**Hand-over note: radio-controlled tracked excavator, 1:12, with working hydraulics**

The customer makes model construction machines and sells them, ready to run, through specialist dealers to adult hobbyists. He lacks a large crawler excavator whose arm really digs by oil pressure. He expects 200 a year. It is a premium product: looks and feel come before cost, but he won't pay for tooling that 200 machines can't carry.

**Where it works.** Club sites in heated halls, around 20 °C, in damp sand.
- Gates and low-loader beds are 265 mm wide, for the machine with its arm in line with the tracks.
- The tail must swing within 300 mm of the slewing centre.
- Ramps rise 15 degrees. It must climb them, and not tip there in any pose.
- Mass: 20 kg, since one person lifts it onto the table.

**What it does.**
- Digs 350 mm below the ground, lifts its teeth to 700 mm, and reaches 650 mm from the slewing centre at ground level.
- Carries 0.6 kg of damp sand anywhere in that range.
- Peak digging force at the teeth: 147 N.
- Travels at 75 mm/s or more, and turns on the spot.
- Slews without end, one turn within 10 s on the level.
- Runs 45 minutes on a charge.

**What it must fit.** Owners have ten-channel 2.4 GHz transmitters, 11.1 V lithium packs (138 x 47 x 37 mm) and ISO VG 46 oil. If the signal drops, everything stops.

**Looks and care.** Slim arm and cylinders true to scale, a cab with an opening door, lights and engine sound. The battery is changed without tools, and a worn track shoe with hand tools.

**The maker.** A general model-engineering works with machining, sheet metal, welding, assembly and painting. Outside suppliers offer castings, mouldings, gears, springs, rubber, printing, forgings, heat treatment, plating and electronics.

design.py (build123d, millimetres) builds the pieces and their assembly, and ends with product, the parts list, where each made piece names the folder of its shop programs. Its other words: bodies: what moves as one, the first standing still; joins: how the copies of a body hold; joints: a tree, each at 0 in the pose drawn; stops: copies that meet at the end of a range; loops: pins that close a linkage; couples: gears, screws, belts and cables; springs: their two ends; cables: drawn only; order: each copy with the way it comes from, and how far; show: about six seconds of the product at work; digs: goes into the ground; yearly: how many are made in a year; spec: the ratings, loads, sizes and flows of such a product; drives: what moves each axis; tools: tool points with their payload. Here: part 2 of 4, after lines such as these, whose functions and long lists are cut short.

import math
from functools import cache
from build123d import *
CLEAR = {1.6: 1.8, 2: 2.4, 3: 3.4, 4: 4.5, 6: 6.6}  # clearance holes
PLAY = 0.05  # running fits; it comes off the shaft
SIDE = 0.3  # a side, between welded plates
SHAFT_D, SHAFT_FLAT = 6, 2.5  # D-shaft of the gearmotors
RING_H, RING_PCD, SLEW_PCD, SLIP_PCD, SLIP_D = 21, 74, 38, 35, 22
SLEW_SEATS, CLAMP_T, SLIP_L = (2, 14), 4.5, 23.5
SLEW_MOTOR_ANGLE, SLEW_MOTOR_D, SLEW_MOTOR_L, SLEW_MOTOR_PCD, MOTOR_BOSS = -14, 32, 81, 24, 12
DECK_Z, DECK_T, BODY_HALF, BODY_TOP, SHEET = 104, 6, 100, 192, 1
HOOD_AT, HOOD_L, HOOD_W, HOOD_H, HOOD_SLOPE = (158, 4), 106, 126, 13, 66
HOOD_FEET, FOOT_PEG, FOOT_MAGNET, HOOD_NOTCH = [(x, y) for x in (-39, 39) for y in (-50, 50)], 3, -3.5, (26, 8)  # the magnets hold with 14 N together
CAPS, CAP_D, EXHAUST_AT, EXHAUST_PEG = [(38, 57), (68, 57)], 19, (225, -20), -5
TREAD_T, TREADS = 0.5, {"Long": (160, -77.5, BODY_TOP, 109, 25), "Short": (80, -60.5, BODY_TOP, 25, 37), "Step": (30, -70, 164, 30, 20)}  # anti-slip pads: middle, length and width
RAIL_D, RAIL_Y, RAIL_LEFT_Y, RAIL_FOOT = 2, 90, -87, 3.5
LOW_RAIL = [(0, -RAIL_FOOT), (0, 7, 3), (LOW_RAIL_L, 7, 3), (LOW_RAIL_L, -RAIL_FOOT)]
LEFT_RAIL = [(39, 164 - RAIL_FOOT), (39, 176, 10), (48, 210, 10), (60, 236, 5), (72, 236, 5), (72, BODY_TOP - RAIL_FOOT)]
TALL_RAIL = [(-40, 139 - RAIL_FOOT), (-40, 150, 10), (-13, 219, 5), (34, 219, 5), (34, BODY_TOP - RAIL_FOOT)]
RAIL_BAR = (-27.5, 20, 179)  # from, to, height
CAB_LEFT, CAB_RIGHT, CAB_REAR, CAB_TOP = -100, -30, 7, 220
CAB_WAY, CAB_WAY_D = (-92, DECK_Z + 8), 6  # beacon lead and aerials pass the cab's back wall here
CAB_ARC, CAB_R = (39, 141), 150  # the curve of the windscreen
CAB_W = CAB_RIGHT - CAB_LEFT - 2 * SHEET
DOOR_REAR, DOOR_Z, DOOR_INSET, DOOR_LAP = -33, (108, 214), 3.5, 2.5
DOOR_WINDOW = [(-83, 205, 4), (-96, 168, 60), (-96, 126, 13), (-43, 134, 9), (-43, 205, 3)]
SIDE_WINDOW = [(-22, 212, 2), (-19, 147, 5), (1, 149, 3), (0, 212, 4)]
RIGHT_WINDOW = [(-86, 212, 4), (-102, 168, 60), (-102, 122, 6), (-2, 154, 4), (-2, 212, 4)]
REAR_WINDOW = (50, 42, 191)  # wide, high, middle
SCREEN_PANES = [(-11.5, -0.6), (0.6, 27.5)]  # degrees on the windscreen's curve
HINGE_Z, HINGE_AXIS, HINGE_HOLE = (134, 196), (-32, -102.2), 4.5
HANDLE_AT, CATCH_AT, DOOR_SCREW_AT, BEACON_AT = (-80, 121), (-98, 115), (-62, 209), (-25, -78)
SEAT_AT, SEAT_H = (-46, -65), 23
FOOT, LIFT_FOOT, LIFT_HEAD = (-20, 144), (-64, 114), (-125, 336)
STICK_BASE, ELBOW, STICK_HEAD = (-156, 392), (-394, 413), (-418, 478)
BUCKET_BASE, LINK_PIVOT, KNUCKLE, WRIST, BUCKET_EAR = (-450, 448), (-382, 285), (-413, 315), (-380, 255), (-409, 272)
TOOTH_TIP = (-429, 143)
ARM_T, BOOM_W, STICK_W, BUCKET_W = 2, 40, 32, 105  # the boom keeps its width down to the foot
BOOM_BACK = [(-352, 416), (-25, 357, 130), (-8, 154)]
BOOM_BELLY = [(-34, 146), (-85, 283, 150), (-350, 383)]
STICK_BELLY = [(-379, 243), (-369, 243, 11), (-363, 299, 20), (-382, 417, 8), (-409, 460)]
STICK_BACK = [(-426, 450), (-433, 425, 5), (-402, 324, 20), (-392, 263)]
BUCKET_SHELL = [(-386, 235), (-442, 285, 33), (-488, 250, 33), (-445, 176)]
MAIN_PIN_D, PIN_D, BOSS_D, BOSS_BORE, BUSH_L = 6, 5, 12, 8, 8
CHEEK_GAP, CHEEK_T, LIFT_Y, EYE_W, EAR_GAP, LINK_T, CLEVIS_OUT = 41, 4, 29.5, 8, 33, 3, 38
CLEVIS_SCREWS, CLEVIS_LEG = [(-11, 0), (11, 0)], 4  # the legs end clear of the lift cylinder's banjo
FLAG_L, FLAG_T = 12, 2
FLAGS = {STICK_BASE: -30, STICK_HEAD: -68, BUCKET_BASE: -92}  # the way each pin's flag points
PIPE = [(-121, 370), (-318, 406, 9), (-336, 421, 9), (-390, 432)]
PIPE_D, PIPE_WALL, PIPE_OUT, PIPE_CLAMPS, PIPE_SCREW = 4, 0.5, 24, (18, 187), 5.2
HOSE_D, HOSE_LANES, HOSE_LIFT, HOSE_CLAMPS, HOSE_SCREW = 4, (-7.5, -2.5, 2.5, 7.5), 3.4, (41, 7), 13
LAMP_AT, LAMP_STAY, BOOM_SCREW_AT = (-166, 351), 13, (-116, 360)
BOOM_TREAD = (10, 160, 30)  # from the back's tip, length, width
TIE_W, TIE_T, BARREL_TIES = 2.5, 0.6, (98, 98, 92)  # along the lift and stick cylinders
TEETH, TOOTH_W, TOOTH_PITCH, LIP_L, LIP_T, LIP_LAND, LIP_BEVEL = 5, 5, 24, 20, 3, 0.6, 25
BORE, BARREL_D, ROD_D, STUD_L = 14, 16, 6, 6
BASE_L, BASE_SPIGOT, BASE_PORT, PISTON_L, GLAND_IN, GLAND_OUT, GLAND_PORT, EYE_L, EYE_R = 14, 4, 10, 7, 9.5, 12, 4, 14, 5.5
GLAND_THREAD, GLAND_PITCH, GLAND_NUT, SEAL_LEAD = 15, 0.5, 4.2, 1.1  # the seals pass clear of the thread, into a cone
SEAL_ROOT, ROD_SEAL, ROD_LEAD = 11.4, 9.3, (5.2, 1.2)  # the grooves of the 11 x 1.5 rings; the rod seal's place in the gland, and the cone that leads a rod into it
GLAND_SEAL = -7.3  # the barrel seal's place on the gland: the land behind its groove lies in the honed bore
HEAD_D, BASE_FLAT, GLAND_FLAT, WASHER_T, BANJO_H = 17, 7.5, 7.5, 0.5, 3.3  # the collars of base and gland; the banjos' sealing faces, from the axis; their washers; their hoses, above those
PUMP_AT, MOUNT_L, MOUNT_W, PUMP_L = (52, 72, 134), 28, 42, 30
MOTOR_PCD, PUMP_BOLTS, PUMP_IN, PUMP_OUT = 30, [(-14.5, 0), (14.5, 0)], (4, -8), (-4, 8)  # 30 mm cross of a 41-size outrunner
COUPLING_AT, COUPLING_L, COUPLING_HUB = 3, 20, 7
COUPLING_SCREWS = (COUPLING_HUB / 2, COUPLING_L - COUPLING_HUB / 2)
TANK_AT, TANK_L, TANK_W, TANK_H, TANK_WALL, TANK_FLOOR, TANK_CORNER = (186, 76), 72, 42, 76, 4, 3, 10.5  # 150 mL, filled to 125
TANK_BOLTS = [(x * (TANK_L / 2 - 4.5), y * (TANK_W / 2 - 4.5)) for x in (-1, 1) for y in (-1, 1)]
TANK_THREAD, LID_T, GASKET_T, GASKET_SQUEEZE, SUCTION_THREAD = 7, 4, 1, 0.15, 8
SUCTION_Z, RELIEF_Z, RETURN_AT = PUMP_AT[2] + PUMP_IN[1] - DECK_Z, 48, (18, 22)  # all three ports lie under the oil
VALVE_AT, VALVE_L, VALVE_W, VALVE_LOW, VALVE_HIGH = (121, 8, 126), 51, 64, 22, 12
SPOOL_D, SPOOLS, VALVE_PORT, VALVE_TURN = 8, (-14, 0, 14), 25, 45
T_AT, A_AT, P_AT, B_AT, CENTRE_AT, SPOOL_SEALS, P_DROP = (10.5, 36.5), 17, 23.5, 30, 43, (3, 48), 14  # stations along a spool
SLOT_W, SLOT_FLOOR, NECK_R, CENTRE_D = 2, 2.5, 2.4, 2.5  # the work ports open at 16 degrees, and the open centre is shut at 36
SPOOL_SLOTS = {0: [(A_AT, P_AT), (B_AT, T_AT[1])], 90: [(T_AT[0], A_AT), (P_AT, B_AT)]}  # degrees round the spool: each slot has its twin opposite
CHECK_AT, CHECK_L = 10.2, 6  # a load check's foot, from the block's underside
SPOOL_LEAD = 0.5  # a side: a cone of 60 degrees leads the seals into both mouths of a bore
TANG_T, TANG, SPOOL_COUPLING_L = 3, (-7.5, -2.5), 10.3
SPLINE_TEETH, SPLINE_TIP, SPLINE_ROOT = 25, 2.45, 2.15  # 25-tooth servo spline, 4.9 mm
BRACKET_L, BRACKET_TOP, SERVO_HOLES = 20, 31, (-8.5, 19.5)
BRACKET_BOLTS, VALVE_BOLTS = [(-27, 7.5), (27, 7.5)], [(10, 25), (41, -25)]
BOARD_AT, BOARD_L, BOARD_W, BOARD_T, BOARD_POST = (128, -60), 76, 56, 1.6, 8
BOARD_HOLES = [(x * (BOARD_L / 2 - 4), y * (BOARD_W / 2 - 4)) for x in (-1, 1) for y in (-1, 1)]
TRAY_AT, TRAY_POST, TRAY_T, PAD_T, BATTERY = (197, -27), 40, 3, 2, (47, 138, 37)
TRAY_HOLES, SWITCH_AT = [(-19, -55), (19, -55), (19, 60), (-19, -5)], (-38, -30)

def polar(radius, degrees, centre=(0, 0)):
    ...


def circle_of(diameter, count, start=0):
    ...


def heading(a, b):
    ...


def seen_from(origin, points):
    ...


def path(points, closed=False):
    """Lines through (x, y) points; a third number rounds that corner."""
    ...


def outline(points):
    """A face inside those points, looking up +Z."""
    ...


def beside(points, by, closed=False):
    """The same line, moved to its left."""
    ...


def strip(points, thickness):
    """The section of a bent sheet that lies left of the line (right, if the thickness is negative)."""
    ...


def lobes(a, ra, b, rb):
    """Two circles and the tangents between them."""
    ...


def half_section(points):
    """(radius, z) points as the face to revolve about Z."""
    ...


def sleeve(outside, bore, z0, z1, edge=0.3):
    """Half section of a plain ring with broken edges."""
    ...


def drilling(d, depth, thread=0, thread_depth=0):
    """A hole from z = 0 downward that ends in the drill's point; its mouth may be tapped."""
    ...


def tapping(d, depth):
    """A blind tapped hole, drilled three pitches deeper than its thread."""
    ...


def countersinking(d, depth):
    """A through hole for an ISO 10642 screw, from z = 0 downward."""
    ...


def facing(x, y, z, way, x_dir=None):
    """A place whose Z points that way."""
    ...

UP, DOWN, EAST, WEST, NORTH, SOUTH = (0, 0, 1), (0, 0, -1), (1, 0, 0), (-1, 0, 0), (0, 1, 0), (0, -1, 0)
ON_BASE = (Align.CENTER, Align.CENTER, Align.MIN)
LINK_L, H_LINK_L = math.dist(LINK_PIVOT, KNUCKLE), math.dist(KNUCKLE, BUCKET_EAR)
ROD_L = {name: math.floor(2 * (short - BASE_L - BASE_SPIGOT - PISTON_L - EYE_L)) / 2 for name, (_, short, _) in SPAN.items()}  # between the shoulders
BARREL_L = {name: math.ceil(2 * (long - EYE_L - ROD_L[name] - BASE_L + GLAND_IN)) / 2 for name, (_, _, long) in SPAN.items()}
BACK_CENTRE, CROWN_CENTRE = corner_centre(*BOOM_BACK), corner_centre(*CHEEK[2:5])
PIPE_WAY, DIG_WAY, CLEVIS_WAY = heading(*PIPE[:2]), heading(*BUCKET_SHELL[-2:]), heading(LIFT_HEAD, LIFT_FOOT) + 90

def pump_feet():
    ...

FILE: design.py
def make_hood():
    """A top with four sloping flanges; it stands on z = 0."""
    slope, radius = math.radians(HOOD_SLOPE), 2
    flat = (HOOD_H - radius + (radius - SHEET) * math.cos(slope)) / math.sin(slope)
    inset = radius * math.sin(slope) + flat * math.cos(slope)
    with BuildPart() as hood:
        with Locations((0, 0, HOOD_H - SHEET)):
            Box(HOOD_L - 2 * inset, HOOD_W - 2 * inset, SHEET, align=ON_BASE)
        for turn, across, along in ((0, HOOD_L, HOOD_W), (90, HOOD_W, HOOD_L), (180, HOOD_L, HOOD_W), (270, HOOD_W, HOOD_L)):
            edge = Rot(0, 0, turn) * Pos(across / 2 - inset, 0, HOOD_H - radius)
            half, flange = along / 2 - inset, Plane(edge * Rot(0, HOOD_SLOPE, 0) * Pos(0, 0, radius - SHEET))
            bend = edge * Plane.YZ.location * outline([(-half, radius - SHEET), (half, radius - SHEET), (half, radius), (-half, radius)])
            revolve(bend, Axis(edge.position, flange.y_dir), HOOD_SLOPE)
            with BuildSketch(flange):
                flare = half + (radius - SHEET) * math.sin(slope) - 0.2
                add(outline([(0, -half), (1, -flare - math.cos(slope)), (flat, -flare - flat * math.cos(slope)), (flat, flare + flat * math.cos(slope)), (1, flare + math.cos(slope)), (0, half)]))
                if turn == 270:
                    with Locations(*[(flat / 2 + 0.5, -28 + 7 * k) for k in range(10)]):
                        SlotOverall(7, 2, rotation=-15, mode=Mode.SUBTRACT)
                if turn == 180:
                    with Locations((flat, 0)):
                        RectangleRounded(2 * HOOD_NOTCH[1], HOOD_NOTCH[0], 5, mode=Mode.SUBTRACT)  # a fingertip lifts the hood here
            extrude(amount=SHEET)
    return hood.part


def make_hood_foot():
    """Stands on the shell, z = 0, with a peg that places the hood and a seat for its magnet."""
    with BuildPart() as foot:
        with BuildSketch():
            RectangleRounded(13.5, 9, 2)
        extrude(amount=HOOD_H - SHEET)
        with Locations((FOOT_PEG, 0)):
            add(turned([(0, -2.6), (1, -2.6), (1.85, -1.2), (1.85, 0), (0, 0)]))
        with Locations(facing(FOOT_MAGNET, 0, 0, DOWN)):
            Hole(2.1, 2)
    return foot.part


def tread(length, width):
    with BuildPart() as pad:
        with BuildSketch():
            RectangleRounded(length, width, 1.5)
        extrude(amount=TREAD_T)
    return pad.part


def make_long_tread():
    return tread(*TREADS["Long"][3:])


def make_short_tread():
    return tread(*TREADS["Short"][3:])


def make_step_tread():
    return tread(*TREADS["Step"][3:])


def make_boom_tread():
    return tread(*BOOM_TREAD[1:])


def make_round_cap():
    """The two round lids at the front right; the stud takes a nut."""
    with BuildPart() as cap:
        revolve(half_section([(0, -5), (1.2, -5), (1.5, -4.7), (1.5, -1.5), (1.1, -1.5), (1.1, 0), (CAP_D / 2 - 0.2, 0), (CAP_D / 2, 0.2), (CAP_D / 2, 1.5), (0, 1.5)]))
    return cap.part


def make_exhaust():
    """Glued to the shell, and lifts off with it; the rear of its foot only lies over the counterweight."""
    with BuildPart() as exhaust:
        with Locations(Rot(0, 45, 0) * Pos(0, 0, -8)):
            Cylinder(5.8, 40, align=ON_BASE)
            with Locations((0, 0, 15)):
                Cylinder(4.8, 26, align=ON_BASE, mode=Mode.SUBTRACT)
        split(bisect_by=Plane.XY)
        split(bisect_by=Plane((16, 0, 0), z_dir=(-1, 0, -0.15)))
        with Locations((EXHAUST_PEG, 0, -3)):
            Cylinder(1.45, 3, align=ON_BASE)
    return exhaust.part


def bent_rod(points, d, bore=0):
    """Wire or tube along a line in the XY plane."""
    line = path(points)
    with BuildPart() as rod:
        with BuildSketch(Plane(line @ 0, z_dir=line % 0)):
            Circle(d / 2)
            if bore:
                Circle(bore / 2, mode=Mode.SUBTRACT)
        sweep(path=line)
    return rod.part


def make_low_rail():
    return bent_rod(LOW_RAIL, RAIL_D)


def make_left_rail():
    return bent_rod(seen_from(LEFT_RAIL[0], LEFT_RAIL), RAIL_D)


def make_tall_rail():
    return bent_rod(seen_from(TALL_RAIL[0], TALL_RAIL), RAIL_D)


def make_rail_bar():
    with BuildPart() as bar:
        Cylinder(RAIL_D / 2, RAIL_BAR[1] - RAIL_BAR[0], align=ON_BASE)
    return bar.part


def make_mirror():
    """Its groove, along Z, is glued to a rail."""
    with BuildPart() as glass:
        with BuildSketch(Plane.YZ.offset(0.2)):
            with Locations((-4, 0)):
                RectangleRounded(13, 20, 3)
        extrude(amount=3)
        Cylinder(RAIL_D / 2 + 0.05, 30, mode=Mode.SUBTRACT)
    return glass.part


# ---- Cab. Its side pieces are drawn about the centre of the windscreen's curve.


def on_screen(radius, z):
    """The point at that height on a curve concentric with the windscreen."""
    return -math.sqrt(radius**2 - (z - CAB_ARC[1]) ** 2), z - CAB_ARC[1]


def cab_outline(inset, low, high, rear, corner):
    """A side view that follows the windscreen at that distance."""
    a, b = on_screen(CAB_R - inset, low), on_screen(CAB_R - inset, high)
    with BuildSketch() as side:
        with BuildLine():
            ThreePointArc(a, (inset - CAB_R, 0), b)
            Polyline(b, (rear - CAB_ARC[0], b[1]), (rear - CAB_ARC[0], a[1]), a)
        make_face()
        fillet(side.vertices().group_by(Axis.Y)[-1], corner)
    return side.sketch


def screen_band(outer, inner, first, last):
    """A piece of the windscreen's ring, between two angles above the horizontal."""
    ends = [180 - first, 180 - (first + last) / 2, 180 - last]
    a, b = [polar(outer, e) for e in ends], [polar(inner, e) for e in ends[::-1]]
    return Face(Wire([Edge.make_three_point_arc(*a), Edge.make_line(a[2], b[0]), Edge.make_three_point_arc(*b), Edge.make_line(b[2], a[0])]))


def make_cab_left():
    with BuildPart() as side:
        with BuildSketch():
            add(cab_outline(0, DECK_Z, CAB_TOP, CAB_REAR, 4))
            add(cab_outline(DOOR_INSET + DOOR_LAP, DOOR_Z[0] + 14, DOOR_Z[1] - DOOR_LAP, DOOR_REAR - DOOR_LAP, 2), mode=Mode.SUBTRACT)
            add(outline(seen_from(CAB_ARC, SIDE_WINDOW)), mode=Mode.SUBTRACT)
        extrude(amount=SHEET)
        with Locations(*seen_from(CAB_ARC, [(HINGE_AXIS[0] + HINGE_HOLE, z) for z in HINGE_Z])):
            Hole(CLEAR[1.6] / 2)
        with Locations(*seen_from(CAB_ARC, [CATCH_AT])):
            Hole(2.05)
    return side.part


def make_cab_right():
    with BuildPart() as side:
        with BuildSketch():
            add(cab_outline(0, DECK_Z, CAB_TOP, CAB_REAR, 4))
            add(outline(seen_from(CAB_ARC, RIGHT_WINDOW)), mode=Mode.SUBTRACT)
        extrude(amount=SHEET)
    return side.part


def make_cab_roof():
    """Roof and back wall, Z across the cab."""
    wide, high, middle = REAR_WINDOW
    with BuildPart() as roof:
        extrude(strip([on_screen(CAB_R - 1.5, CAB_TOP), *seen_from(CAB_ARC, [(CAB_REAR, CAB_TOP, 4), (CAB_REAR, DECK_Z)])], -SHEET), amount=CAB_W / 2, both=True)
        with BuildSketch(Plane.YZ.offset(CAB_REAR - CAB_ARC[0])):
            with Locations((middle - CAB_ARC[1], 0)):
                RectangleRounded(high, wide, 3)
            with Locations((CAB_WAY[1] - CAB_ARC[1], (CAB_LEFT + CAB_RIGHT) / 2 - CAB_WAY[0])):
                Circle(CAB_WAY_D / 2)
        extrude(amount=-SHEET, mode=Mode.SUBTRACT)
        with Locations(facing(BEACON_AT[0] - CAB_ARC[0], CAB_TOP - CAB_ARC[1], (CAB_LEFT + CAB_RIGHT) / 2 - BEACON_AT[1], NORTH)):
            Hole(3.1, SHEET)
    return roof.part


def make_cab_front():
    first, last = (math.degrees(math.asin((z - CAB_ARC[1]) / CAB_R)) for z in (DECK_Z, CAB_TOP - SHEET))
    with BuildPart() as front:
        extrude(screen_band(CAB_R, CAB_R - SHEET, first, last), amount=CAB_W / 2, both=True)
        extrude([screen_band(CAB_R + 1, CAB_R - 2, *pane) for pane in SCREEN_PANES], amount=CAB_W / 2 - 5, both=True, mode=Mode.SUBTRACT)
    return front.part


def make_door():
    with BuildPart() as door:
        with BuildSketch():
            add(cab_outline(DOOR_INSET, *DOOR_Z, DOOR_REAR, 3))
            add(outline(seen_from(CAB_ARC, DOOR_WINDOW)), mode=Mode.SUBTRACT)
        extrude(amount=SHEET)
        with Locations(*seen_from(CAB_ARC, [DOOR_SCREW_AT, *[(HINGE_AXIS[0] - HINGE_HOLE - 1.5, z) for z in HINGE_Z]])):
            Hole(CLEAR[1.6] / 2)
    return door.part


def make_window_rim():
    """The rubber round the door's window."""
    window = seen_from(CAB_ARC, DOOR_WINDOW)
    with BuildPart() as rim:
        with BuildSketch():
            add(outline(beside(window, -2, closed=True)))
            add(outline(window), mode=Mode.SUBTRACT)
        extrude(amount=TREAD_T)
    return rim.part


def make_door_handle():
    with BuildPart() as handle:
        extrude(Plane.XZ * outline([(-10, 0), (-6.5, 0), (-6.5, 1.8), (6.5, 1.8), (6.5, 0), (10, 0), (10, 3.4, 1.5), (-10, 3.4, 1.5)]), amount=1.5, both=True)
    return handle.part


def pane(window):
    """Glazing that laps its window by 1.5 all round."""
    with BuildPart() as glass:
        extrude(outline(beside(seen_from(CAB_ARC, window), -1.5, closed=True)), amount=SHEET)
    return glass.part


def make_door_glass():
    return pane(DOOR_WINDOW)


def make_side_glass():
    return pane(SIDE_WINDOW)


def make_right_glass():
    return pane(RIGHT_WINDOW)


def make_rear_glass():
    with BuildPart() as glass:
        with BuildSketch():
            RectangleRounded(REAR_WINDOW[0] + 4, REAR_WINDOW[1] + 4, 4)
        extrude(amount=SHEET)
    return glass.part


def make_windscreen():
    with BuildPart() as glass:
        extrude(screen_band(CAB_R - SHEET, CAB_R - 2 * SHEET, SCREEN_PANES[0][0] - 0.8, SCREEN_PANES[1][1] + 0.8), amount=CAB_W / 2 - 3, both=True)
    return glass.part


CAB_RAIL = [polar(CAB_R, 193), (*polar(CAB_R + 10, 193), 4), (*polar(CAB_R + 11, 180), 40), (*polar(CAB_R + 10.5, 170), 40), (*polar(CAB_R + 10.5, 160), 40), (*polar(CAB_R + 10, 151), 4), polar(CAB_R, 151)]


def make_cab_rail():
    return bent_rod(CAB_RAIL, RAIL_D)


def make_seat():
    """Seat, consoles and levers in one print; the driver faces -X."""
    with BuildPart() as seat:
        extrude(Plane.XZ * outline([(-14, 0), (16, 0), (20, 22, 5), (28, 64, 3), (21, 65, 3), (13, SEAT_H), (-20, SEAT_H, 3), (-20, 15, 2), (-14, 14)]), amount=14, both=True)
        extrude(Plane.XZ * outline([(-14, 0), (16, 0), (16, 10), (-14, 10)]), amount=20, both=True)
        for side in (1, -1):
            extrude(Plane.XZ.offset(19.5 * side) * outline([(-14, 0), (16, 0), (16, 29, 2), (-28, 27, 2), (-28, 18, 2), (-14, 12)]), amount=3.5, both=True)
            with Locations((-23, 19.5 * side, 26)):
                Cylinder(1.1, 12, align=ON_BASE)
            with Locations((-23, 19.5 * side, 38)):
                Sphere(2)
    return seat.part


def make_driver():
    """A seated figure; the seat's cushion is z = 0."""
    with BuildPart() as driver:
        extrude(Plane.XZ * outline([(12, 0), (14, 38, 6), (0, 41, 5), (-4, 12, 3), (-32, 11, 6), (-37, -14), (-45, -16, 1), (-45, -20), (-27, -20), (-23, 0)]), amount=11, both=True)
        with Locations((-34, 0, -5)):
            Box(30, 3, 40, mode=Mode.SUBTRACT)
        with Locations((6, 0, 38)):
            Cylinder(3.5, 8, align=ON_BASE)
        with Locations((5, 0, 51)):
            Sphere(8)
        with Locations((2.5, 0, 53)):
            Cylinder(9, 1.2, align=ON_BASE)  # brim of the helmet
        for side in (1, -1):
            extrude(Plane.XZ.offset(13.5 * side) * outline([(11, 38, 3), (3, 38, 3), (0, 20, 2), (-20, 18, 2), (-20, 12, 2), (7, 12, 5)]), amount=3, both=True)
    return driver.part


def make_beacon_base():
    with BuildPart() as base:
        revolve(half_section([(1.6, -1), (3, -1), (3, 0), (5.5, 0), (5.5, 4), (1.6, 4)]))
    return base.part


def make_beacon_lens():
    with BuildPart() as lens:
        revolve(half_section([(3, 0), (5.5, 0), (5.5, 10, 1.5), (0, 10), (0, 7.5), (3, 7.5)]))
    return lens.part


# ---- Oil supply and valves


def make_pump_mount():
    """The motor's face is z = 0, the pump's z = MOUNT_L; the deck lies toward -Y."""
    drop = PUMP_AT[2] - DECK_Z
    with BuildPart() as mount:
        extrude(outline([(-MOUNT_W / 2, -drop), (MOUNT_W / 2, -drop), (MOUNT_W / 2, MOUNT_W / 2, 3), (-MOUNT_W / 2, MOUNT_W / 2, 3)]), amount=MOUNT_L)
        Hole(10)
        with Locations(*[(x, y, MOUNT_L) for x, y in circle_of(MOTOR_PCD, 4, 45)]):
            CounterBoreHole(CLEAR[4] / 2, 3.8, MOUNT_L - 8)
        with Locations(*[(x, y, MOUNT_L) for x, y in PUMP_BOLTS]):
            add(tapping(4, 7), mode=Mode.SUBTRACT)
        with Locations(*[facing(0, MOUNT_W / 2, COUPLING_AT + z, NORTH) for z in COUPLING_SCREWS]):
            Hole(2.5, MOUNT_W / 2)  # to reach the set screws
        with Locations(*[facing(y - PUMP_AT[1], -drop, MOUNT_L / 2, SOUTH) for _, y in pump_feet()]):
            add(tapping(4, 8), mode=Mode.SUBTRACT)
    return mount.part


def tank_outline():
    with BuildSketch() as plan:
        RectangleRounded(TANK_L, TANK_W, 3)
    return plan.sketch


def tank_room():
    with BuildSketch() as plan:
        RectangleRounded(TANK_L - 2 * TANK_WALL, TANK_W - 2 * TANK_WALL, TANK_CORNER)
    return plan.sketch


def tank_ports():
    """Suction, return and relief; the return lies at the far end from the suction, so that air has time to rise."""
    return [facing(-TANK_L / 2, 0, SUCTION_Z, WEST), facing(RETURN_AT[0], -TANK_W / 2, RETURN_AT[1], SOUTH), facing(-TANK_L / 2, 0, RELIEF_Z, WEST)]


def make_tank():
    """Its floor is screwed flat on the deck, which carries the oil's heat away."""
    suction, *others = tank_ports()
    with BuildPart() as tank:
        extrude(tank_outline(), amount=TANK_H)
        extrude(tank_room().moved(Pos(0, 0, TANK_FLOOR)), amount=TANK_H, mode=Mode.SUBTRACT)
        with Locations(*[place for x, y in TANK_BOLTS for place in (facing(x, y, 0, DOWN), Pos(x, y, TANK_H))]):
            add(tapping(3, TANK_THREAD), mode=Mode.SUBTRACT)
        with Locations(suction):
            Hole(SUCTION_THREAD / 2, TANK_WALL + 1)  # M8 x 1
        with Locations(*others):
            Hole(2.5, TANK_WALL + 1)  # M5
    return tank.part


def make_tank_seal():
    with BuildPart() as gasket:
        extrude(tank_outline(), amount=GASKET_T)
        extrude(tank_room(), amount=GASKET_T, mode=Mode.SUBTRACT)
        with Locations(*TANK_BOLTS):
            Hole(CLEAR[3] / 2)
    return gasket.part


def make_tank_lid():
    with BuildPart() as lid:
        extrude(tank_outline(), amount=LID_T)
        Hole(SUCTION_THREAD / 2)  # M8 x 1 filler
        with Locations(*TANK_BOLTS):
            Hole(CLEAR[3] / 2)
    return lid.part


def make_valve_block():
    """Three rotary spools lie along X, with their work ports on top. The return and open-centre galleries cross them; the pressure gallery runs underneath and feeds each through a load check."""
    with BuildPart() as block:
        with Locations((0, 0, -VALVE_LOW)):
            Box(VALVE_L, VALVE_W, VALVE_LOW + VALVE_HIGH, align=(Align.MIN, Align.CENTER, Align.MIN))
        with Locations(*[facing(x, y, 0, way) for x, way in ((0, WEST), (VALVE_L, EAST)) for y in SPOOLS]):
            CounterSinkHole(SPOOL_D / 2, SPOOL_D / 2 + SPOOL_LEAD, counter_sink_angle=60)
        for place, hole in valve_drillings():
            with Locations(place):
                add(drilling(*hole), mode=Mode.SUBTRACT)
    return block.part


def valve_drillings():
    """Each as its place and (drill, depth, thread, depth of thread)."""
    side, reach = VALVE_W / 2, VALVE_W / 2 + SPOOLS[-1]
    work_ports = [facing(x, y, VALVE_HIGH, UP) for x in (A_AT, B_AT) for y in SPOOLS]
    return [
        (facing(P_AT, side, -P_DROP, NORTH), (4.2, reach, 5, 5)),  # inlet and pressure gallery
        (facing(P_AT, VALVE_PORT, VALVE_HIGH, UP), (4.2, VALVE_HIGH + P_DROP, 5, 6)),  # up from it to the relief valve
        (facing(VALVE_L, VALVE_PORT, 0, EAST), (4.2, VALVE_L - P_AT, 5, 5)),  # and across to the open centre
        *[(facing(CENTRE_AT, way * side, 0, (0, way, 0)), (CENTRE_D, side - 3, 3, 4)) for way in (1, -1)],  # open centre
        *[(facing(x, -side, 0, SOUTH), (4.2, reach - 2, 5, 5)) for x in T_AT],  # return galleries
        (facing(VALVE_L, -VALVE_PORT, 0, EAST), (4.2, VALVE_L - T_AT[0], 5, 5)),  # outlet
        *[(facing(P_AT, y, -VALVE_LOW, DOWN), (5, VALVE_LOW - 2, 6, CHECK_AT + CHECK_L + 1.5)) for y in SPOOLS],  # load checks
        *[(place, hole) for hole in ((3.3, 6.1, 4, 4.5), (SLOT_W, VALVE_HIGH - 2)) for place in work_ports],
        *[(facing(0, y, z, WEST), (2.5, 8.5, 3, 7)) for y, z in BRACKET_BOLTS],
        *[(facing(x, y, -VALVE_LOW, DOWN), (3.3, 9.1, 4, 7)) for x, y in VALVE_BOLTS],
    ]


def make_spool():
    """Along Z from the block's front face. Turned either way, one pair of slots joins a work port to pressure and another the second port to return; twins lie opposite, so the oil pushes the spool to no side.
    In neutral the tang stands upright, the cross hole lies in the open centre and the work ports lie midway between the slots."""
    r, (tip, shoulder) = SPOOL_D / 2 - 0.005, TANG
    grooves = sorted([*[(z, 0.8, 3) for z in (-0.45, VALVE_L + 0.45)], *[(z, 1.4, 3.15) for z in SPOOL_SEALS], *[(z, 4, NECK_R) for z in (*T_AT, P_AT)]])  # clips, seals, necks
    lands = [p for at, w, root in grooves for p in ((r, at - w / 2), (root, at - w / 2), (root, at + w / 2), (r, at + w / 2))]
    with BuildPart() as spool:
        revolve(half_section([(0, tip), (r - 0.5, tip), (r, tip + 0.5), *lands, (r, VALVE_L + 2), (r - 0.5, VALVE_L + 2.5), (0, VALVE_L + 2.5)]))
        for way, slots in SPOOL_SLOTS.items():
            with BuildSketch(*[Plane((*polar(SLOT_FLOOR, turn), 0), x_dir=UP, z_dir=(*polar(1, turn), 0)) for turn in (way, way + 180)]):
                for a, b in slots:
                    with Locations(((a + b) / 2, 0)):
                        SlotCenterToCenter(b - a, SLOT_W)
            extrude(amount=r, mode=Mode.SUBTRACT)
        with Locations(Rot(0, 0, -VALVE_TURN)):
            with Locations(facing(0, 0, CENTRE_AT, NORTH)):
                Hole(CENTRE_D / 2)
            with Locations(*[(0, side * (TANG_T + r) / 2, tip) for side in (1, -1)]):
                Box(SPOOL_D, r, shoulder - tip, align=ON_BASE, mode=Mode.SUBTRACT)
    return spool.part


def spline_points(grow=0):
    return [polar((SPLINE_ROOT if k % 2 else SPLINE_TIP) + grow, 180 * k / SPLINE_TEETH) for k in range(2 * SPLINE_TEETH)]


def make_spool_coupling():
    """Shut in between spool and servo: its slot, at z = 0, takes the tang, and its teeth the spline. It goes on with the servo centred and the slot upright."""
    with BuildPart() as coupling:
        revolve(half_section([(SPLINE_ROOT, 0), (5.2, 0), (5.5, 0.3), (5.5, SPOOL_COUPLING_L - 0.3), (5.2, SPOOL_COUPLING_L), (SPLINE_ROOT, SPOOL_COUPLING_L)]))
        extrude(outline(spline_points(0.02)), amount=SPOOL_COUPLING_L, mode=Mode.SUBTRACT)
        Box(12, TANG_T + PLAY, TANG[1] - TANG[0], align=ON_BASE, mode=Mode.SUBTRACT)
    return coupling.part


def make_servo_bracket():
    """Z from the valve block's face to the servos' tabs, Y up, the spools on Y = 0."""
    with BuildPart() as bracket:
        extrude(outline([(-VALVE_W / 2, -13), (VALVE_W / 2, -13), (VALVE_W / 2, BRACKET_TOP, 3), (-VALVE_W / 2, BRACKET_TOP, 3)]), amount=BRACKET_L)
        with BuildSketch(Plane.XY.offset(BRACKET_L)):
            with Locations((0, 5.5)):
                RectangleRounded(44, 24, 2.2)
        extrude(amount=-7, mode=Mode.SUBTRACT)
        with Locations(*[(y, 0) for y in SPOOLS]):
            Hole(6.25)
        with Locations(*BRACKET_BOLTS):
            Hole(CLEAR[3] / 2)
        with Locations(*[(y, z, BRACKET_L) for y in SPOOLS for z in SERVO_HOLES]):
            add(tapping(2, 5), mode=Mode.SUBTRACT)
    return bracket.part


def make_battery_tray():
    with BuildPart() as tray:
        extrude(outline([(-24, -69, 3), (24, -69, 3), (24, 66, 3), (-24, 66, 3), (-24, -14, 2), (-50, -14, 3), (-50, -46, 3), (-24, -46, 2)]), amount=TRAY_T)
        with Locations(*[(x, y, TRAY_T) for x, y in TRAY_HOLES]):
            add(countersinking(3, TRAY_T), mode=Mode.SUBTRACT)
        with Locations(SWITCH_AT):
            Box(12.9, 19.2, 10, mode=Mode.SUBTRACT)
    return tray.part


def make_power_board():
    with BuildPart() as board:
        with BuildSketch():
            Rectangle(BOARD_L, BOARD_W)
            with Locations(*BOARD_HOLES):
                Circle(1.6, mode=Mode.SUBTRACT)
        extrude(amount=BOARD_T)
    return board.part


# ---- Boom, stick and bucket. Each is drawn in its side view about its own pivot, with Z across the arm.


def make_boom_side():
    back, belly = BOOM_BACK, BOOM_BELLY
    with BuildPart() as side:
        with BuildSketch():
            add(outline(seen_from(FOOT, [*back, FOOT, *belly, ELBOW])))
            add(lobes((0, 0), 13, seen_from(FOOT, [(-24, 162)])[0], 13))
            add(outline(seen_from(FOOT, [back[0], (-406, 427, 10), (-409, 404, 10), belly[-1]])))
            add(outline(seen_from(FOOT, [(-215, 390), (-176, 391, 20), (-156, 405, 10), (-104, 368), (-160, 364)])))
        extrude(amount=ARM_T)
        with Locations((0, 0), *seen_from(FOOT, [LIFT_HEAD])):
            Hole(BOSS_D / 2 + 0.1)
        with Locations(*seen_from(FOOT, [ELBOW])):
            Hole(MAIN_PIN_D / 2)
        with Locations(*seen_from(FOOT, [STICK_BASE])):
            Hole(PIN_D / 2)
        with Locations(*seen_from(FOOT, [flag_screw(STICK_BASE), (LAMP_AT[0], LAMP_AT[1] - LAMP_STAY), BOOM_SCREW_AT, *[polar(PIPE_SCREW, PIPE_WAY + 90, p) for p in pipe_clamps()]])):
            Hole(1)  # M2
        with Locations(*seen_from(FOOT, [polar(x, CLEVIS_WAY, LIFT_HEAD) for x, _ in CLEVIS_SCREWS])):
            Hole(1)  # M2
    return side.part


def flag_screw(pin):
    return polar(FLAG_L, FLAGS[pin], pin)


def pipe_clamps():
    return [polar(d, PIPE_WAY, PIPE[0]) for d in PIPE_CLAMPS]


def hose_clamps():
    """Places on the boom's back, seen from its foot: Z out of the plate, X across it."""
    places = [(polar(BOOM_BACK[1][2], a, BACK_CENTRE), a) for a in HOSE_CLAMPS]
    way = heading(BOOM_BACK[2], BOOM_BACK[1])
    places.append((polar(52, way, BOOM_BACK[2]), way - 90))
    return [facing(p[0] - FOOT[0], p[1] - FOOT[1], 0, (*polar(1, a), 0), UP) for p, a in places]


def wrapper(points, origin, width, thickness):
    """The bent strip that closes a box section between its side plates."""
    with BuildPart() as plate:
        extrude(strip(seen_from(origin, points), thickness), amount=width / 2 - ARM_T, both=True)
    return plate.part


def make_boom_back():
    with BuildPart() as back:
        extrude(strip(seen_from(FOOT, BOOM_BACK), -ARM_T), amount=BOOM_W / 2 - ARM_T, both=True)
        with Locations(*[place * Pos(side * HOSE_SCREW, 0) for place in hose_clamps() for side in (1, -1)]):
            Hole(1, 4)  # M2
    return back.part


def make_boom_belly():
    return wrapper(BOOM_BELLY, FOOT, BOOM_W, -ARM_T)


def make_nose_plate():
    """Doubles the boom's fork at the stick pin, the origin."""
    with BuildPart() as plate:
        extrude(outline(seen_from(ELBOW, [(-402, 423, 7), (-404, 406, 7), (-333, 381, 2), (-326, 406, 2)])), amount=ARM_T)
        Hole(MAIN_PIN_D / 2)
    return plate.part


def boss(length, bore):
    with BuildPart() as tube:
        revolve(sleeve(BOSS_D, bore, -length / 2, length / 2))
    return tube.part


def make_foot_boss():
    return boss(CHEEK_GAP - 2 * SIDE, BOSS_BORE)


def make_lift_boss():
    return boss(2 * LIFT_Y - EYE_W - 2 * SIDE, PIN_D)


def make_elbow_boss():
    return boss(BOOM_W - 2 * ARM_T - 2 * SIDE, BOSS_BORE)


def make_wrist_boss():
    return boss(EAR_GAP - 2 * SIDE, BOSS_BORE)

def bush(bore):
    """Pressing closes its bore by 0.04, and the pair is reamed through again in the boss"""
    with BuildPart() as ring:
        revolve(sleeve(BOSS_BORE + 0.05, bore, 0, BUSH_L, 0.2))
    return ring.part


def make_main_bush():
    return bush(MAIN_PIN_D)


def make_wrist_bush():
    return bush(PIN_D)


def make_lift_clevis():
    """The hood over a lift cylinder's head: open toward -Y, its rim on the boom at z = 0, where two screws place it for welding."""
    depth = CLEVIS_OUT - BOOM_W / 2
    with BuildPart() as clevis:
        extrude(outline([(-14, -CLEVIS_LEG), (14, -CLEVIS_LEG), (14, 13, 12), (-14, 13, 12)]), amount=depth)
        chamfer(clevis.edges().group_by(Axis.Z)[-1], 0.8)
        extrude(outline([(-8.5, -6), (8.5, -6), (8.5, 9, 8), (-8.5, 9, 8)]), amount=LIFT_Y + EYE_W / 2 + SIDE - BOOM_W / 2, mode=Mode.SUBTRACT)
        Hole(PIN_D / 2)
        with Locations(*CLEVIS_SCREWS):
            Hole(CLEAR[2] / 2)
    return clevis.part


def make_stick_side():
    with BuildPart() as side:
        with BuildSketch():
            add(outline(seen_from(ELBOW, [*STICK_BELLY[1:], (-406, 492, 9), (-444, 477, 20), (-463, 451, 12), (-455, 432, 6), STICK_BACK[1][:2], *STICK_BACK[2:], (-390, *STICK_BELLY[1][1:])])))
        extrude(amount=ARM_T)
        with Locations((0, 0), *seen_from(ELBOW, [WRIST, LINK_PIVOT])):
            Hole(BOSS_D / 2 + 0.1)
        with Locations(*seen_from(ELBOW, [STICK_HEAD, BUCKET_BASE])):
            Hole(PIN_D / 2)
        with Locations(*seen_from(ELBOW, [flag_screw(STICK_HEAD), flag_screw(BUCKET_BASE)])):
            Hole(1)  # M2
    return side.part


def make_stick_belly():
    return wrapper(STICK_BELLY, ELBOW, STICK_W, ARM_T)


def make_stick_back():
    return wrapper(STICK_BACK, ELBOW, STICK_W, ARM_T)


def lip_place():
    """At the end of the bucket's shell: X along the way it digs, Y toward the inside."""
    return Pos(*seen_from(WRIST, BUCKET_SHELL)[-1]) * Rot(0, 0, DIG_WAY)


def make_bucket_side():
    lip = polar(LIP_L - 3, DIG_WAY, BUCKET_SHELL[-1])
    cheek = [lip, polar(LIP_T, DIG_WAY + 90, lip), (-436, 186, 30), (-414, 223, 40), (-384, 233, 2), (-387, 263, 3), (-418, 264)]
    with BuildPart() as side:
        with BuildSketch():
            add(outline(seen_from(WRIST, BUCKET_SHELL)))
            add(outline(seen_from(WRIST, [BUCKET_SHELL[-1], *cheek, (-440, 244)])))
        extrude(amount=ARM_T)
    return side.part


def make_bucket_shell():
    return wrapper(BUCKET_SHELL, WRIST, BUCKET_W, ARM_T)


def make_bucket_lip():
    """The cutting edge, bevelled on its inside."""
    with BuildPart() as lip:
        extrude(outline([(0, 0), (LIP_L, 0), (LIP_L, LIP_LAND), (LIP_L - (LIP_T - LIP_LAND) / math.tan(math.radians(LIP_BEVEL)), LIP_T), (0, LIP_T)]), amount=BUCKET_W / 2 - ARM_T, both=True)
    return lip.part


def make_tooth():
    """Straddles the lip."""
    reach = math.dist(BUCKET_SHELL[-1], TOOTH_TIP)
    with BuildPart() as tooth:
        extrude(outline([(-2, LIP_T), (LIP_L, LIP_T), (LIP_L, 0), (10, 0), (10, -1.5), (LIP_L + 2, -3), (reach, -3), (reach, -1.6), (LIP_L, 6.5), (-2, LIP_T + 1.6)]), amount=TOOTH_W / 2, both=True)
    return tooth.part


def make_bucket_ear():
    way = heading(*BUCKET_SHELL[:2])
    seat = [polar(d, way, BUCKET_SHELL[0]) for d in (1, 45)]
    with BuildPart() as ear:
        with BuildSketch():
            add(outline(seen_from(WRIST, [*seat, polar(7, way - 20, BUCKET_EAR), BUCKET_EAR, WRIST, polar(7, way - 175, WRIST)])))
            add(lobes((0, 0), 7.5, seen_from(WRIST, [BUCKET_EAR])[0], 7.5))
        extrude(amount=LINK_T)
        with Locations((0, 0), *seen_from(WRIST, [BUCKET_EAR])):
            Hole(PIN_D / 2)
    return ear.part


def make_side_link():
    with BuildPart() as link:
        extrude(lobes((0, 0), 5.5, (LINK_L, 0), 5.5), amount=LINK_T)
        with Locations((0, 0), (LINK_L, 0)):
            Hole(PIN_D / 2)
    return link.part


def make_bucket_link():
    """Forked at the origin for the cylinder's eye."""
    with BuildPart() as link:
        extrude(lobes((0, 0), 5.5, (H_LINK_L, 0), 5), amount=EAR_GAP / 2 - SIDE, both=True)
        Box(20, 20, EYE_W + 0.4, mode=Mode.SUBTRACT)
        with Locations((0, 0), (H_LINK_L, 0)):
            Hole(PIN_D / 2)
    return link.part


def clipped_pin(d, grip):
    """With a groove for a DIN 6799 clip on each side of its grip."""
    r, face = (d - PLAY) / 2, grip / 2 + SIDE
    end = [(r, face), (2, face), (2, face + 0.8), (r, face + 0.8), (r, face + 2.1), (r - 0.3, face + 2.4), (0, face + 2.4)]
    with BuildPart() as pin:
        revolve(half_section(end + [(x, -z) for x, z in end[::-1]]))
    return pin.part


GRIP = {"Foot": CHEEK_GAP + 2 * CHEEK_T, "Elbow": BOOM_W + 2 * ARM_T, "Lift": 2 * CLEVIS_OUT, "Link": EAR_GAP + 2 * LINK_T}


def make_foot_pin():
    return clipped_pin(MAIN_PIN_D, GRIP["Foot"])


def make_elbow_pin():
    return clipped_pin(MAIN_PIN_D, GRIP["Elbow"])


def make_lift_pin():
    return clipped_pin(PIN_D, GRIP["Lift"])


def make_link_pin():
    return clipped_pin(PIN_D, GRIP["Link"])


def flag_pin(grip):
    """Soldered into its flag, which lies on z = 0."""
    r, end = (PIN_D - PLAY) / 2, -grip - 1
    with BuildPart() as pin:
        revolve(half_section([(0, end), (r - 0.4, end), (r, end + 0.4), (r, FLAG_T + 0.7), (r - 0.3, FLAG_T + 1), (0, FLAG_T + 1)]))
    return pin.part


def make_boom_flag_pin():
    return flag_pin(BOOM_W)


def make_stick_flag_pin():
    return flag_pin(STICK_W)


def make_pin_flag():
    with BuildPart() as flag:
        extrude(lobes((0, 0), 5, (FLAG_L, 0), 3.2), amount=FLAG_T)
        Hole(PIN_D / 2)
        with Locations((FLAG_L, 0)):
            Hole(1.1)
    return flag.part


def eye_spacer(width):
    with BuildPart() as spacer:
        revolve(sleeve(8, PIN_D + 0.2, (EYE_W + SIDE) / 2, (width - SIDE) / 2 - ARM_T))
    return spacer.part


def make_boom_spacer():
    return eye_spacer(BOOM_W)


def make_stick_spacer():
    return eye_spacer(STICK_W)


def make_boom_pipe():
    return bent_rod(seen_from(PIPE[0], PIPE), PIPE_D, PIPE_D - 2 * PIPE_WALL)


def make_pipe_clamp():
    """Lies on the boom at z = 0; the pipe runs along X."""
    height, seat = PIPE_OUT - BOOM_W / 2, PIPE_D + 0.1
    with BuildPart() as clamp:
        extrude(Plane.YZ * outline([(-3.5, 0), (PIPE_SCREW + 3, 0), (PIPE_SCREW + 3, height + 1.5, 1), (PIPE_SCREW - 2, height + 1.5), (PIPE_SCREW - 2, height + 3.3), (-3.5, height + 3.3, 1)]), amount=3.5, both=True)
        with Locations(facing(0, 0, height, EAST)):
            Hole(seat / 2)
        # The seat is open toward the boom, so that the clamp goes over the pipe once that is soldered and painted
        with BuildSketch(Plane.YZ):
            Rectangle(seat, height, align=(Align.CENTER, Align.MIN))
        extrude(amount=3.5, both=True, mode=Mode.SUBTRACT)
        with Locations((0, PIPE_SCREW)):
            Hole(1.1)
    return clamp.part


def make_hose_clamp():
    with BuildPart() as clamp:
        with BuildSketch(Plane.XZ):
            add(outline([(-16, 0), (16, 0), (16, 3), (10.9, 3), (10.9, 7, 1), (-10.9, 7, 1), (-10.9, 3), (-16, 3)]))
            with Locations(*[(x, HOSE_LIFT) for x in HOSE_LANES]):
                Circle(HOSE_D / 2 + 0.1, mode=Mode.SUBTRACT)
        extrude(amount=2.5, both=True)
        with Locations((-HOSE_SCREW, 0), (HOSE_SCREW, 0)):
            Hole(1.1)
    return clamp.part


def make_work_lamp():
    """Its angled stay lies on the boom's left side at z = 0 and is screwed at its lower end; it shines along -X."""
    with BuildPart() as lamp:
        with BuildSketch():
            add(lobes((0, 0), 1.8, (-14, 0), 2.5))
            add(lobes((0, 0), 1.8, (0, -LAMP_STAY), 2.6))
        extrude(amount=2)
        extrude(Plane.XZ * outline([(-12, 0), (-26, 0), (-26, 13), (-21, 13, 1), (-12, 11, 2)]), amount=5.5, both=True)
        with Locations(facing(-26, 0, 6.5, WEST)):
            CounterBoreHole(1.8, 3.05, 9, 15)
        with Locations((0, -LAMP_STAY)):
            Hole(1.1)
    return lamp.part


def make_right_work_lamp():
    with BuildPart() as lamp:
        add(make_work_lamp())
        mirror(about=Plane.XZ, mode=Mode.REPLACE)
    return lamp.part


# ---- Cylinders: Z along the rod, Y along the pins, the ports toward +X


def ball_eye(shank):
    """Half section of an eye: a ball about the pin, and its shank up to that height."""
    return [(0, -EYE_R), (EYE_R, -EYE_R, EYE_R - 0.01), (EYE_R, shank)]


def make_cylinder_base():
    """Each barrel keeps its own gland: with that screwed home, a jig turns the base into line with the gland's port, and it is soldered so."""
    spigot, neck = BORE / 2 - 0.04, 6.5
    with BuildPart() as base:
        revolve(half_section([*ball_eye(neck), (HEAD_D / 2, neck), (HEAD_D / 2, BASE_L), (spigot, BASE_L), (spigot, BASE_L + BASE_SPIGOT - 0.4), (spigot - 0.4, BASE_L + BASE_SPIGOT), (0, BASE_L + BASE_SPIGOT)]))
        with Locations(*[(0, side * (EYE_W / 2 + 2), neck - 10) for side in (1, -1)]):
            Box(20, 4, 20, mode=Mode.SUBTRACT)
        with Locations(facing(0, 0, 0, NORTH)):
            Hole(PIN_D / 2)
        with Locations((0, 0, BASE_L + BASE_SPIGOT)):
            add(drilling(4.5, BASE_L + BASE_SPIGOT - BASE_PORT + 1.5), mode=Mode.SUBTRACT)
        with Locations(facing(BASE_FLAT, 0, BASE_PORT, EAST)):
            Box(BARREL_D, BARREL_D, 2, align=ON_BASE, mode=Mode.SUBTRACT)  # the banjo's sealing face
            Hole(2, BASE_FLAT)  # M4
    return base.part


def barrel(name):
    length, core = BARREL_L[name], (GLAND_THREAD - GLAND_PITCH) / 2
    with BuildPart() as tube:
        revolve(half_section([(BORE / 2, 0), (BARREL_D / 2, 0), (BARREL_D / 2, length), (GLAND_THREAD / 2, length), (GLAND_THREAD / 2, length - GLAND_NUT),
                              (core, length - GLAND_NUT), (core, length - GLAND_NUT - GLAND_PITCH), (BORE / 2, length - GLAND_NUT - SEAL_LEAD)]))  # M15 x 0.5; the thin wall round it lies outside the seal
    return tube.part


def make_lift_barrel():
    return barrel("Lift")


def make_stick_barrel():
    return barrel("Stick")


def make_bucket_barrel():
    return barrel("Bucket")


def make_gland():
    """Screws into the barrel's end, z = 0; one O-ring seals the barrel and one the rod. Its two flats take a 15 mm spanner, and one is the banjo's sealing face."""
    spigot, thread, head, rod, root = BORE / 2 - 0.03, GLAND_THREAD / 2, HEAD_D / 2, ROD_D / 2, SEAL_ROOT / 2
    with BuildPart() as gland:
        revolve(half_section([(3.75, -GLAND_IN), (spigot - 0.3, -GLAND_IN), (spigot, 0.3 - GLAND_IN), (spigot, GLAND_SEAL - 1), (root, GLAND_SEAL - 1), (root, GLAND_SEAL + 1), (spigot, GLAND_SEAL + 1),
                              (spigot, -4.4), (thread, -4), (thread, -1), (thread - 0.45, -1), (thread - 0.45, 0),
                              (head, 0), (head, GLAND_OUT - 1), (head - 1, GLAND_OUT), (rod, GLAND_OUT), (rod, ROD_SEAL + 1), (4.25, ROD_SEAL + 1), (4.25, ROD_SEAL - 1), (rod, ROD_SEAL - 1), (rod, GLAND_PORT + 2.2), (3.75, GLAND_PORT + 2.2)]))
        with Locations(*[(side * (GLAND_FLAT + 1), 0, 0) for side in (1, -1)]):
            Box(2, BARREL_D, GLAND_OUT, align=ON_BASE, mode=Mode.SUBTRACT)
        with Locations(facing(GLAND_FLAT, 0, GLAND_PORT, EAST)):
            Hole(2, GLAND_FLAT)  # M4
    return gland.part


def make_piston():
    r, root = BORE / 2 - 0.03, SEAL_ROOT / 2
    with BuildPart() as piston:
        revolve(half_section([(2, 0), (r - 0.3, 0), (r, 0.3), (r, 2.5), (root, 2.5), (root, 4.5), (r, 4.5), (r, PISTON_L - 0.3), (r - 0.3, PISTON_L), (2, PISTON_L)]))  # M4
    return piston.part


def rod(name):
    """An M4 stud at each end; z = 0 at the piston's shoulder."""
    stud = [(0, -STUD_L), (1.6, -STUD_L), (2, 0.4 - STUD_L), (2, -1.2), (1.5, -1.2), (1.5, 0), (ROD_LEAD[0] / 2, 0), ((ROD_D - PLAY) / 2, ROD_LEAD[1])]
    with BuildPart() as bar:
        revolve(half_section(stud + [(r, ROD_L[name] - z) for r, z in stud[::-1]]))
    return bar.part


def make_lift_rod():
    return rod("Lift")


def make_stick_rod():
    return rod("Stick")


def make_bucket_rod():
    return rod("Bucket")


def make_rod_eye():
    """The rod screws in from +Z."""
    with BuildPart() as eye:
        revolve(half_section([*ball_eye(4), (EYE_W / 2, 7), (EYE_W / 2, EYE_L), (0, EYE_L)]))
        with Locations(*[(0, side * (EYE_W / 2 + 2), 0) for side in (1, -1)]):
            Box(20, 4, 20, mode=Mode.SUBTRACT)
        with Locations(facing(0, 0, 0, NORTH)):
            Hole(PIN_D / 2)
        with Locations((0, 0, EYE_L)):
            add(tapping(4, 7), mode=Mode.SUBTRACT)
    return eye.part


# ---- Bought parts, drawn simply to their sizes


def turned(points):
    with BuildPart() as part:
        revolve(half_section(points))
    return part.part


def with_socket(points, across, top, depth):
    with BuildPart() as screw:
        revolve(half_section(points))
        with BuildSketch(Plane.XY.offset(top)):
            RegularPolygon(across / 2, 6, major_radius=False)
        extrude(amount=-depth, mode=Mode.SUBTRACT)
    return screw.part


@cache
def cap_screw(d, length):
    head, key = {2: (1.9, 1.5), 3: (2.75, 2.5), 4: (3.5, 3)}[d]
    return with_socket([(0, -length), (d / 2, -length), (d / 2, 0), (head, 0), (head, d), (0, d)], key, d, 0.55 * d)


@cache
def flat_screw(d, length):
    head = 1.12 * d
    return with_socket([(0, -length), (d / 2, -length), (d / 2, d / 2 - head), (head, 0), (0, 0)], {3: 2, 4: 2.5, 6: 4}[d], 0, 0.44 * d)


@cache
def set_screw(d, length):
    return with_socket([(0, -length), (0.38 * d, -length), (d / 2, 0.12 * d - length), (d / 2, 0), (0, 0)], d / 2, 0, 0.39 * d)


@cache
def nut(d):
    across, height = {1.6: (3.2, 1.3), 2: (4, 1.6), 3: (5.5, 2.4), 4: (7, 3.2)}[d]
    with BuildPart() as part:
        with BuildSketch():
            RegularPolygon(across / 2, 6, major_radius=False)
            Circle(d / 2, mode=Mode.SUBTRACT)
        extrude(amount=height)
        if d == 4:
            revolve(sleeve(6.6, d, height, 5, 0.1))  # the collar with its nylon insert
    return part.part


@cache
def e_clip(groove):
    with BuildPart() as clip:
        with BuildSketch():
            Circle({4: 4.5, 6: 6}[groove])
            Circle(groove / 2, mode=Mode.SUBTRACT)
            with Locations((groove, 0)):
                Rectangle(2 * groove, 0.84 * groove, mode=Mode.SUBTRACT)
        extrude(amount=0.7)
    return clip.part


@cache
def o_ring(bore, cord):
    with BuildPart() as ring:
        Torus((bore + cord) / 2, cord / 2)
    return ring.part


@cache
def plug(d, length):
    """A dowel or magnet on z = 0."""
    return turned([(0, 0), (d / 2 - 0.15, 0), (d / 2, 0.2), (d / 2, length - 0.2), (d / 2 - 0.15, length), (0, length)])


def grommet(hole, length):
    r = hole / 2
    return turned([(r - 1, 0), (r, 0), (r, length), (r + 1, length), (r + 1, length + 1), (r - 1, length + 1)])


@cache
def bearing_rings(bore, outside, width):
    race = bore / 2 + 0.16 * (outside - bore)
    a, b, edge = bore / 2, outside / 2, 0.25
    inner = [(a, edge), (a + edge, 0), (race, 0), (race, width), (a + edge, width), (a, width - edge)]
    return turned(inner), turned([(race + 0.05, 0), (b - edge, 0), (b, edge), (b, width - edge), (b - edge, width), (race + 0.05, width)])


@cache
def block(length, width, height, corner=1.5):
    """A cased electronic unit on z = 0."""
    with BuildPart() as case:
        Box(length, width, height, align=ON_BASE)
        fillet(case.edges().filter_by(Axis.Z), corner)
    return case.part


@cache
def led(d):
    with BuildPart() as lamp:
        height = {3: 5.2, 5: 8.6}[d]
        revolve(half_section([(0, 0), (d / 2 + 0.4, 0), (d / 2 + 0.4, 1), (d / 2, 1), (d / 2, height, d / 2 - 0.1), (0, height)]))
        with Locations((0, 0, -4)):
            Box(3, 0.5, 4, align=ON_BASE)
    return lamp.part


def gearmotor_case(d, length, pcd):
    """Its face is z = 0."""
    with BuildPart() as case:
        waist = -0.62 * length
        revolve(half_section([(0, -length), (d / 2 - 1, -length), (d / 2, 1 - length), (d / 2, waist - 2), (d / 2 - 1, waist - 2), (d / 2 - 1, waist), (d / 2, waist), (d / 2, 0), (MOTOR_BOSS / 2, 0), (MOTOR_BOSS / 2, 2), (3.03, 2), (3.03, -12), (0, -12)]))
        with Locations(*circle_of(pcd, 4, 45)):
            Hole(1.5, 6)
    return case.part


def d_shaft(start, end, flat_from):
    with BuildPart() as shaft:
        revolve(half_section([(0, start), (SHAFT_D / 2, start), (SHAFT_D / 2, end), (0, end)]))
        with Locations((SHAFT_FLAT + 1, 0, flat_from)):
            Box(2, SHAFT_D, end - flat_from, align=ON_BASE, mode=Mode.SUBTRACT)
    return shaft.part


def make_slip_ring():
    with BuildPart() as ring:
        revolve(half_section([(3.95, -2.5), (22, -2.5), (22, 0), (SLIP_D / 2, 0), (SLIP_D / 2, SLIP_L), (0, SLIP_L), (0, 10), (8.05, 10), (8.05, 1), (3.95, 1)]))
        with Locations(*circle_of(SLIP_PCD, 3, 90)):
            Hole(CLEAR[3] / 2)
    return ring.part


def make_pump_stator():
    with BuildPart() as stator:
        revolve(half_section([(3.03, 0), (22, 0), (24.5, -4), (24.5, -9), (8, -9), (8, -14), (20.5, -14), (20.5, -44), (3.03, -44)]))
        with Locations(*circle_of(MOTOR_PCD, 4, 45)):
            Hole(2, 6)
    return stator.part


def make_pump_rotor():
    with BuildPart() as rotor:
        revolve(half_section([(0, -55), (20, -55), (24.5, -50), (24.5, -9.5), (21, -9.5), (21, -48), (5, -48), (5, -44.05), (0, -44.05)]))
        add(d_shaft(-45, COUPLING_AT + COUPLING_HUB - 0.2, COUPLING_AT))
    return rotor.part


def make_pump_coupling():
    """An Oldham coupling: two hubs, and a disc that slides crosswise between them."""
    hub, bore, far = 7.5, SHAFT_D / 2, COUPLING_L - COUPLING_HUB
    with BuildPart() as coupling:
        revolve(half_section([(bore, 0), (hub, 0), (hub, COUPLING_HUB), (hub - 0.3, COUPLING_HUB), (hub - 0.3, far), (hub, far), (hub, COUPLING_L), (bore, COUPLING_L)]))
        with Locations(*[facing(hub, 0, z, EAST) for z in COUPLING_SCREWS]):
            Hole(1.5, 6)
    return coupling.part


def make_pump_body():
    with BuildPart() as pump:
        add(block(38, 32, PUMP_L, 4))
        with Locations((0, 0, -2)):
            Cylinder(9.95, 2, align=ON_BASE)
            Cylinder(3.03, 22, align=ON_BASE, mode=Mode.SUBTRACT)
        with Locations(*PUMP_BOLTS):
            Hole(CLEAR[4] / 2)
        for port, d in ((PUMP_IN, SUCTION_THREAD), (PUMP_OUT, 5)):
            with Locations((*port, PUMP_L)):
                Hole(d / 2, 6)
    return pump.part


def make_servo():
    """Its tabs bear on z = 0; the output points to -Z."""
    with BuildPart() as servo:
        with Locations((0, 5.5, -4.5)):
            add(block(12, 23, 24.5, 1))
        with Locations((0, 5.5, 0)):
            Box(12, 32.4, 2, align=ON_BASE)
        with Locations((0, 0, -6.8)):
            Cylinder(5, 2.3, align=ON_BASE)
            Cylinder(2.55, 8, align=ON_BASE, mode=Mode.SUBTRACT)
        with Locations(*[(0, y) for y in SERVO_HOLES]):
            Hole(1.1)
    return servo.part


def make_servo_spline():
    with BuildPart() as spline:
        extrude(outline(spline_points()).moved(Pos(0, 0, -10.8)), amount=4)
        add(turned([(0, -6.8), (SPLINE_TIP, -6.8), (SPLINE_TIP, 1.15), (0, 1.15)]))
    return spline.part


def make_load_check():
    """A ball and its spring lie in the bore; oil passes only toward +Z."""
    return turned([(1.25, 0), (2.6, 0), (3, 0.4), (3, CHECK_L - 0.4), (2.6, CHECK_L), (1.25, CHECK_L)])


def make_filler_plug():
    """With a breather hole and a dipstick."""
    with BuildPart() as filler:
        revolve(half_section([(0, -28), (1, -28), (1, -LID_T), (SUCTION_THREAD / 2, -LID_T), (SUCTION_THREAD / 2, 0), (6.5, 0), (6.5, 4.5), (0, 4.5)]))
        with Locations((2.2, 0)):
            Hole(0.5)
    return filler.part


@cache
def nipple(d):
    """A straight hose fitting, whose knurled nut clamps the hose; the thread points to -Z."""
    r, bore = {4: (3.4, 1), 5: (4, 1.5), 8: (5.8, 2.75)}[d]
    with BuildPart() as fitting:
        revolve(half_section([(bore, -4), (d / 2, -4), (d / 2, 0), (r - 0.6, 0), (r - 0.6, 4), (r, 4), (r, 10), (bore, 10)]))
        with BuildSketch():
            RegularPolygon(r + 0.2, 6)
            Circle(bore, mode=Mode.SUBTRACT)
        extrude(amount=3)
    return fitting.part


def make_elbow():
    """A banjo fitting with its hollow screw: the thread points to -Z, the hose leaves along +X."""
    with BuildPart() as elbow:
        revolve(half_section([(0, -4), (2, -4), (2, 0), (3.4, 0), (3.4, 2 * BANJO_H), (0, 2 * BANJO_H)]))
        with BuildSketch(Plane.XY.offset(2 * BANJO_H)):
            RegularPolygon(3, 6, major_radius=False)
        extrude(amount=1.6)
        with Locations(facing(0, 0, BANJO_H, EAST)):
            Cylinder(2.7, 9, align=ON_BASE)
            Cylinder(1, 9, align=ON_BASE, mode=Mode.SUBTRACT)
        with Locations((0, 0, -4)):
            Cylinder(1.1, 4 + BANJO_H + 1.2, align=ON_BASE, mode=Mode.SUBTRACT)
    return elbow.part


@cache
def cable_tie(a, ra, b, rb):
    """Drawn tight round two things that lie side by side along Z; its head lies on the second."""
    with BuildPart() as tie:
        with BuildSketch():
            add(lobes(a, ra + TIE_T, b, rb + TIE_T))
            with Locations(polar(rb + 1.5, heading(a, b), b)):
                Rectangle(2.4, 2.4, rotation=heading(a, b))
            add(lobes(a, ra, b, rb), mode=Mode.SUBTRACT)
        extrude(amount=TIE_W / 2, both=True)
    return tie.part


def make_tee():
    with BuildPart() as tee:
        Box(8, 10, 6, align=ON_BASE)
        with Locations(facing(4, 0, 3, EAST), facing(-4, -2.6, 3, WEST), facing(-4, 2.6, 3, WEST)):
            Cylinder(2.3, 4, align=ON_BASE)
    return tee.part


def make_relief_valve():
    with BuildPart() as valve:
        revolve(half_section([(1.5, -5), (2.5, -5), (2.5, 0), (4, 0), (4, 28), (2, 28), (2, 30), (4, 30), (4, 37), (0, 37), (0, 20), (1.5, 20)]))
        with BuildSketch(Plane.XY.offset(3)):
            RegularPolygon(7, 6, rotation=30)
            Circle(3, mode=Mode.SUBTRACT)
        extrude(amount=23)
        with Locations(facing(5, 0, 20, EAST)):
            Cylinder(3, 9, align=ON_BASE)
    return valve.part


def spacer_post(height):
    with BuildPart() as post:
        with BuildSketch():
            RegularPolygon(2.75, 6, major_radius=False)
        extrude(amount=height)
        with Locations((0, 0, -5)):
            Cylinder(1.5, 5, align=ON_BASE)
        with Locations((0, 0, height)):
            Hole(1.5, 6)
    return post.part


def make_rocker_switch():
    with BuildPart() as switch:
        Box(21, 15, 2, align=ON_BASE)
        with Locations((0, 0, -11)):
            Box(19, 12.7, 11, align=ON_BASE)
        with Locations((0, 0, -17.1)):
            Box(7.8, 4.8, 7, align=ON_BASE)
        extrude(Plane.XZ * outline([(-8.3, 2), (8.3, 2), (8.3, 5.1), (-8.3, 3)]), amount=5, both=True)
    return switch.part


def make_battery_strap():
    width, height = BATTERY[0] + 1, BATTERY[2] + TRAY_T + PAD_T
    with BuildPart() as strap:
        with BuildSketch(Plane.XZ):
            RectangleRounded(width + 2, height + 2, 1)
            Rectangle(width, height, mode=Mode.SUBTRACT)
        extrude(amount=10, both=True)
    return strap.part


def hinge_leaf(moving):
    """A miniature butt hinge about Z; the fixed leaf carries the pin."""
    with BuildPart() as leaf:
        if moving:
            with Locations((-5.2, 0.7, 0)):
                Box(7.6, 1, 7)
            with Locations((-1, 0.7, 0)):
                Box(1.4, 1, 3)
            Cylinder(1.2, 3)
            Hole(0.53)
        else:
            with Locations((4.4, 1.7, 0)):
                Box(6, 1, 7)
            with Locations((0, 0, -2.55), (0, 0, 2.55)):
                Cylinder(1.15, 1.9)
                with Locations((1.1, 1.1, 0)):
                    Box(1.6, 2.2, 1.9)
            Cylinder(0.5, 7)
        with Locations(facing(-HINGE_HOLE - 1.5 if moving else HINGE_HOLE, 0, 0, SOUTH)):
            Hole(CLEAR[1.6] / 2)
    return leaf.part


# ---- Places


SIDES = (-1, 1)
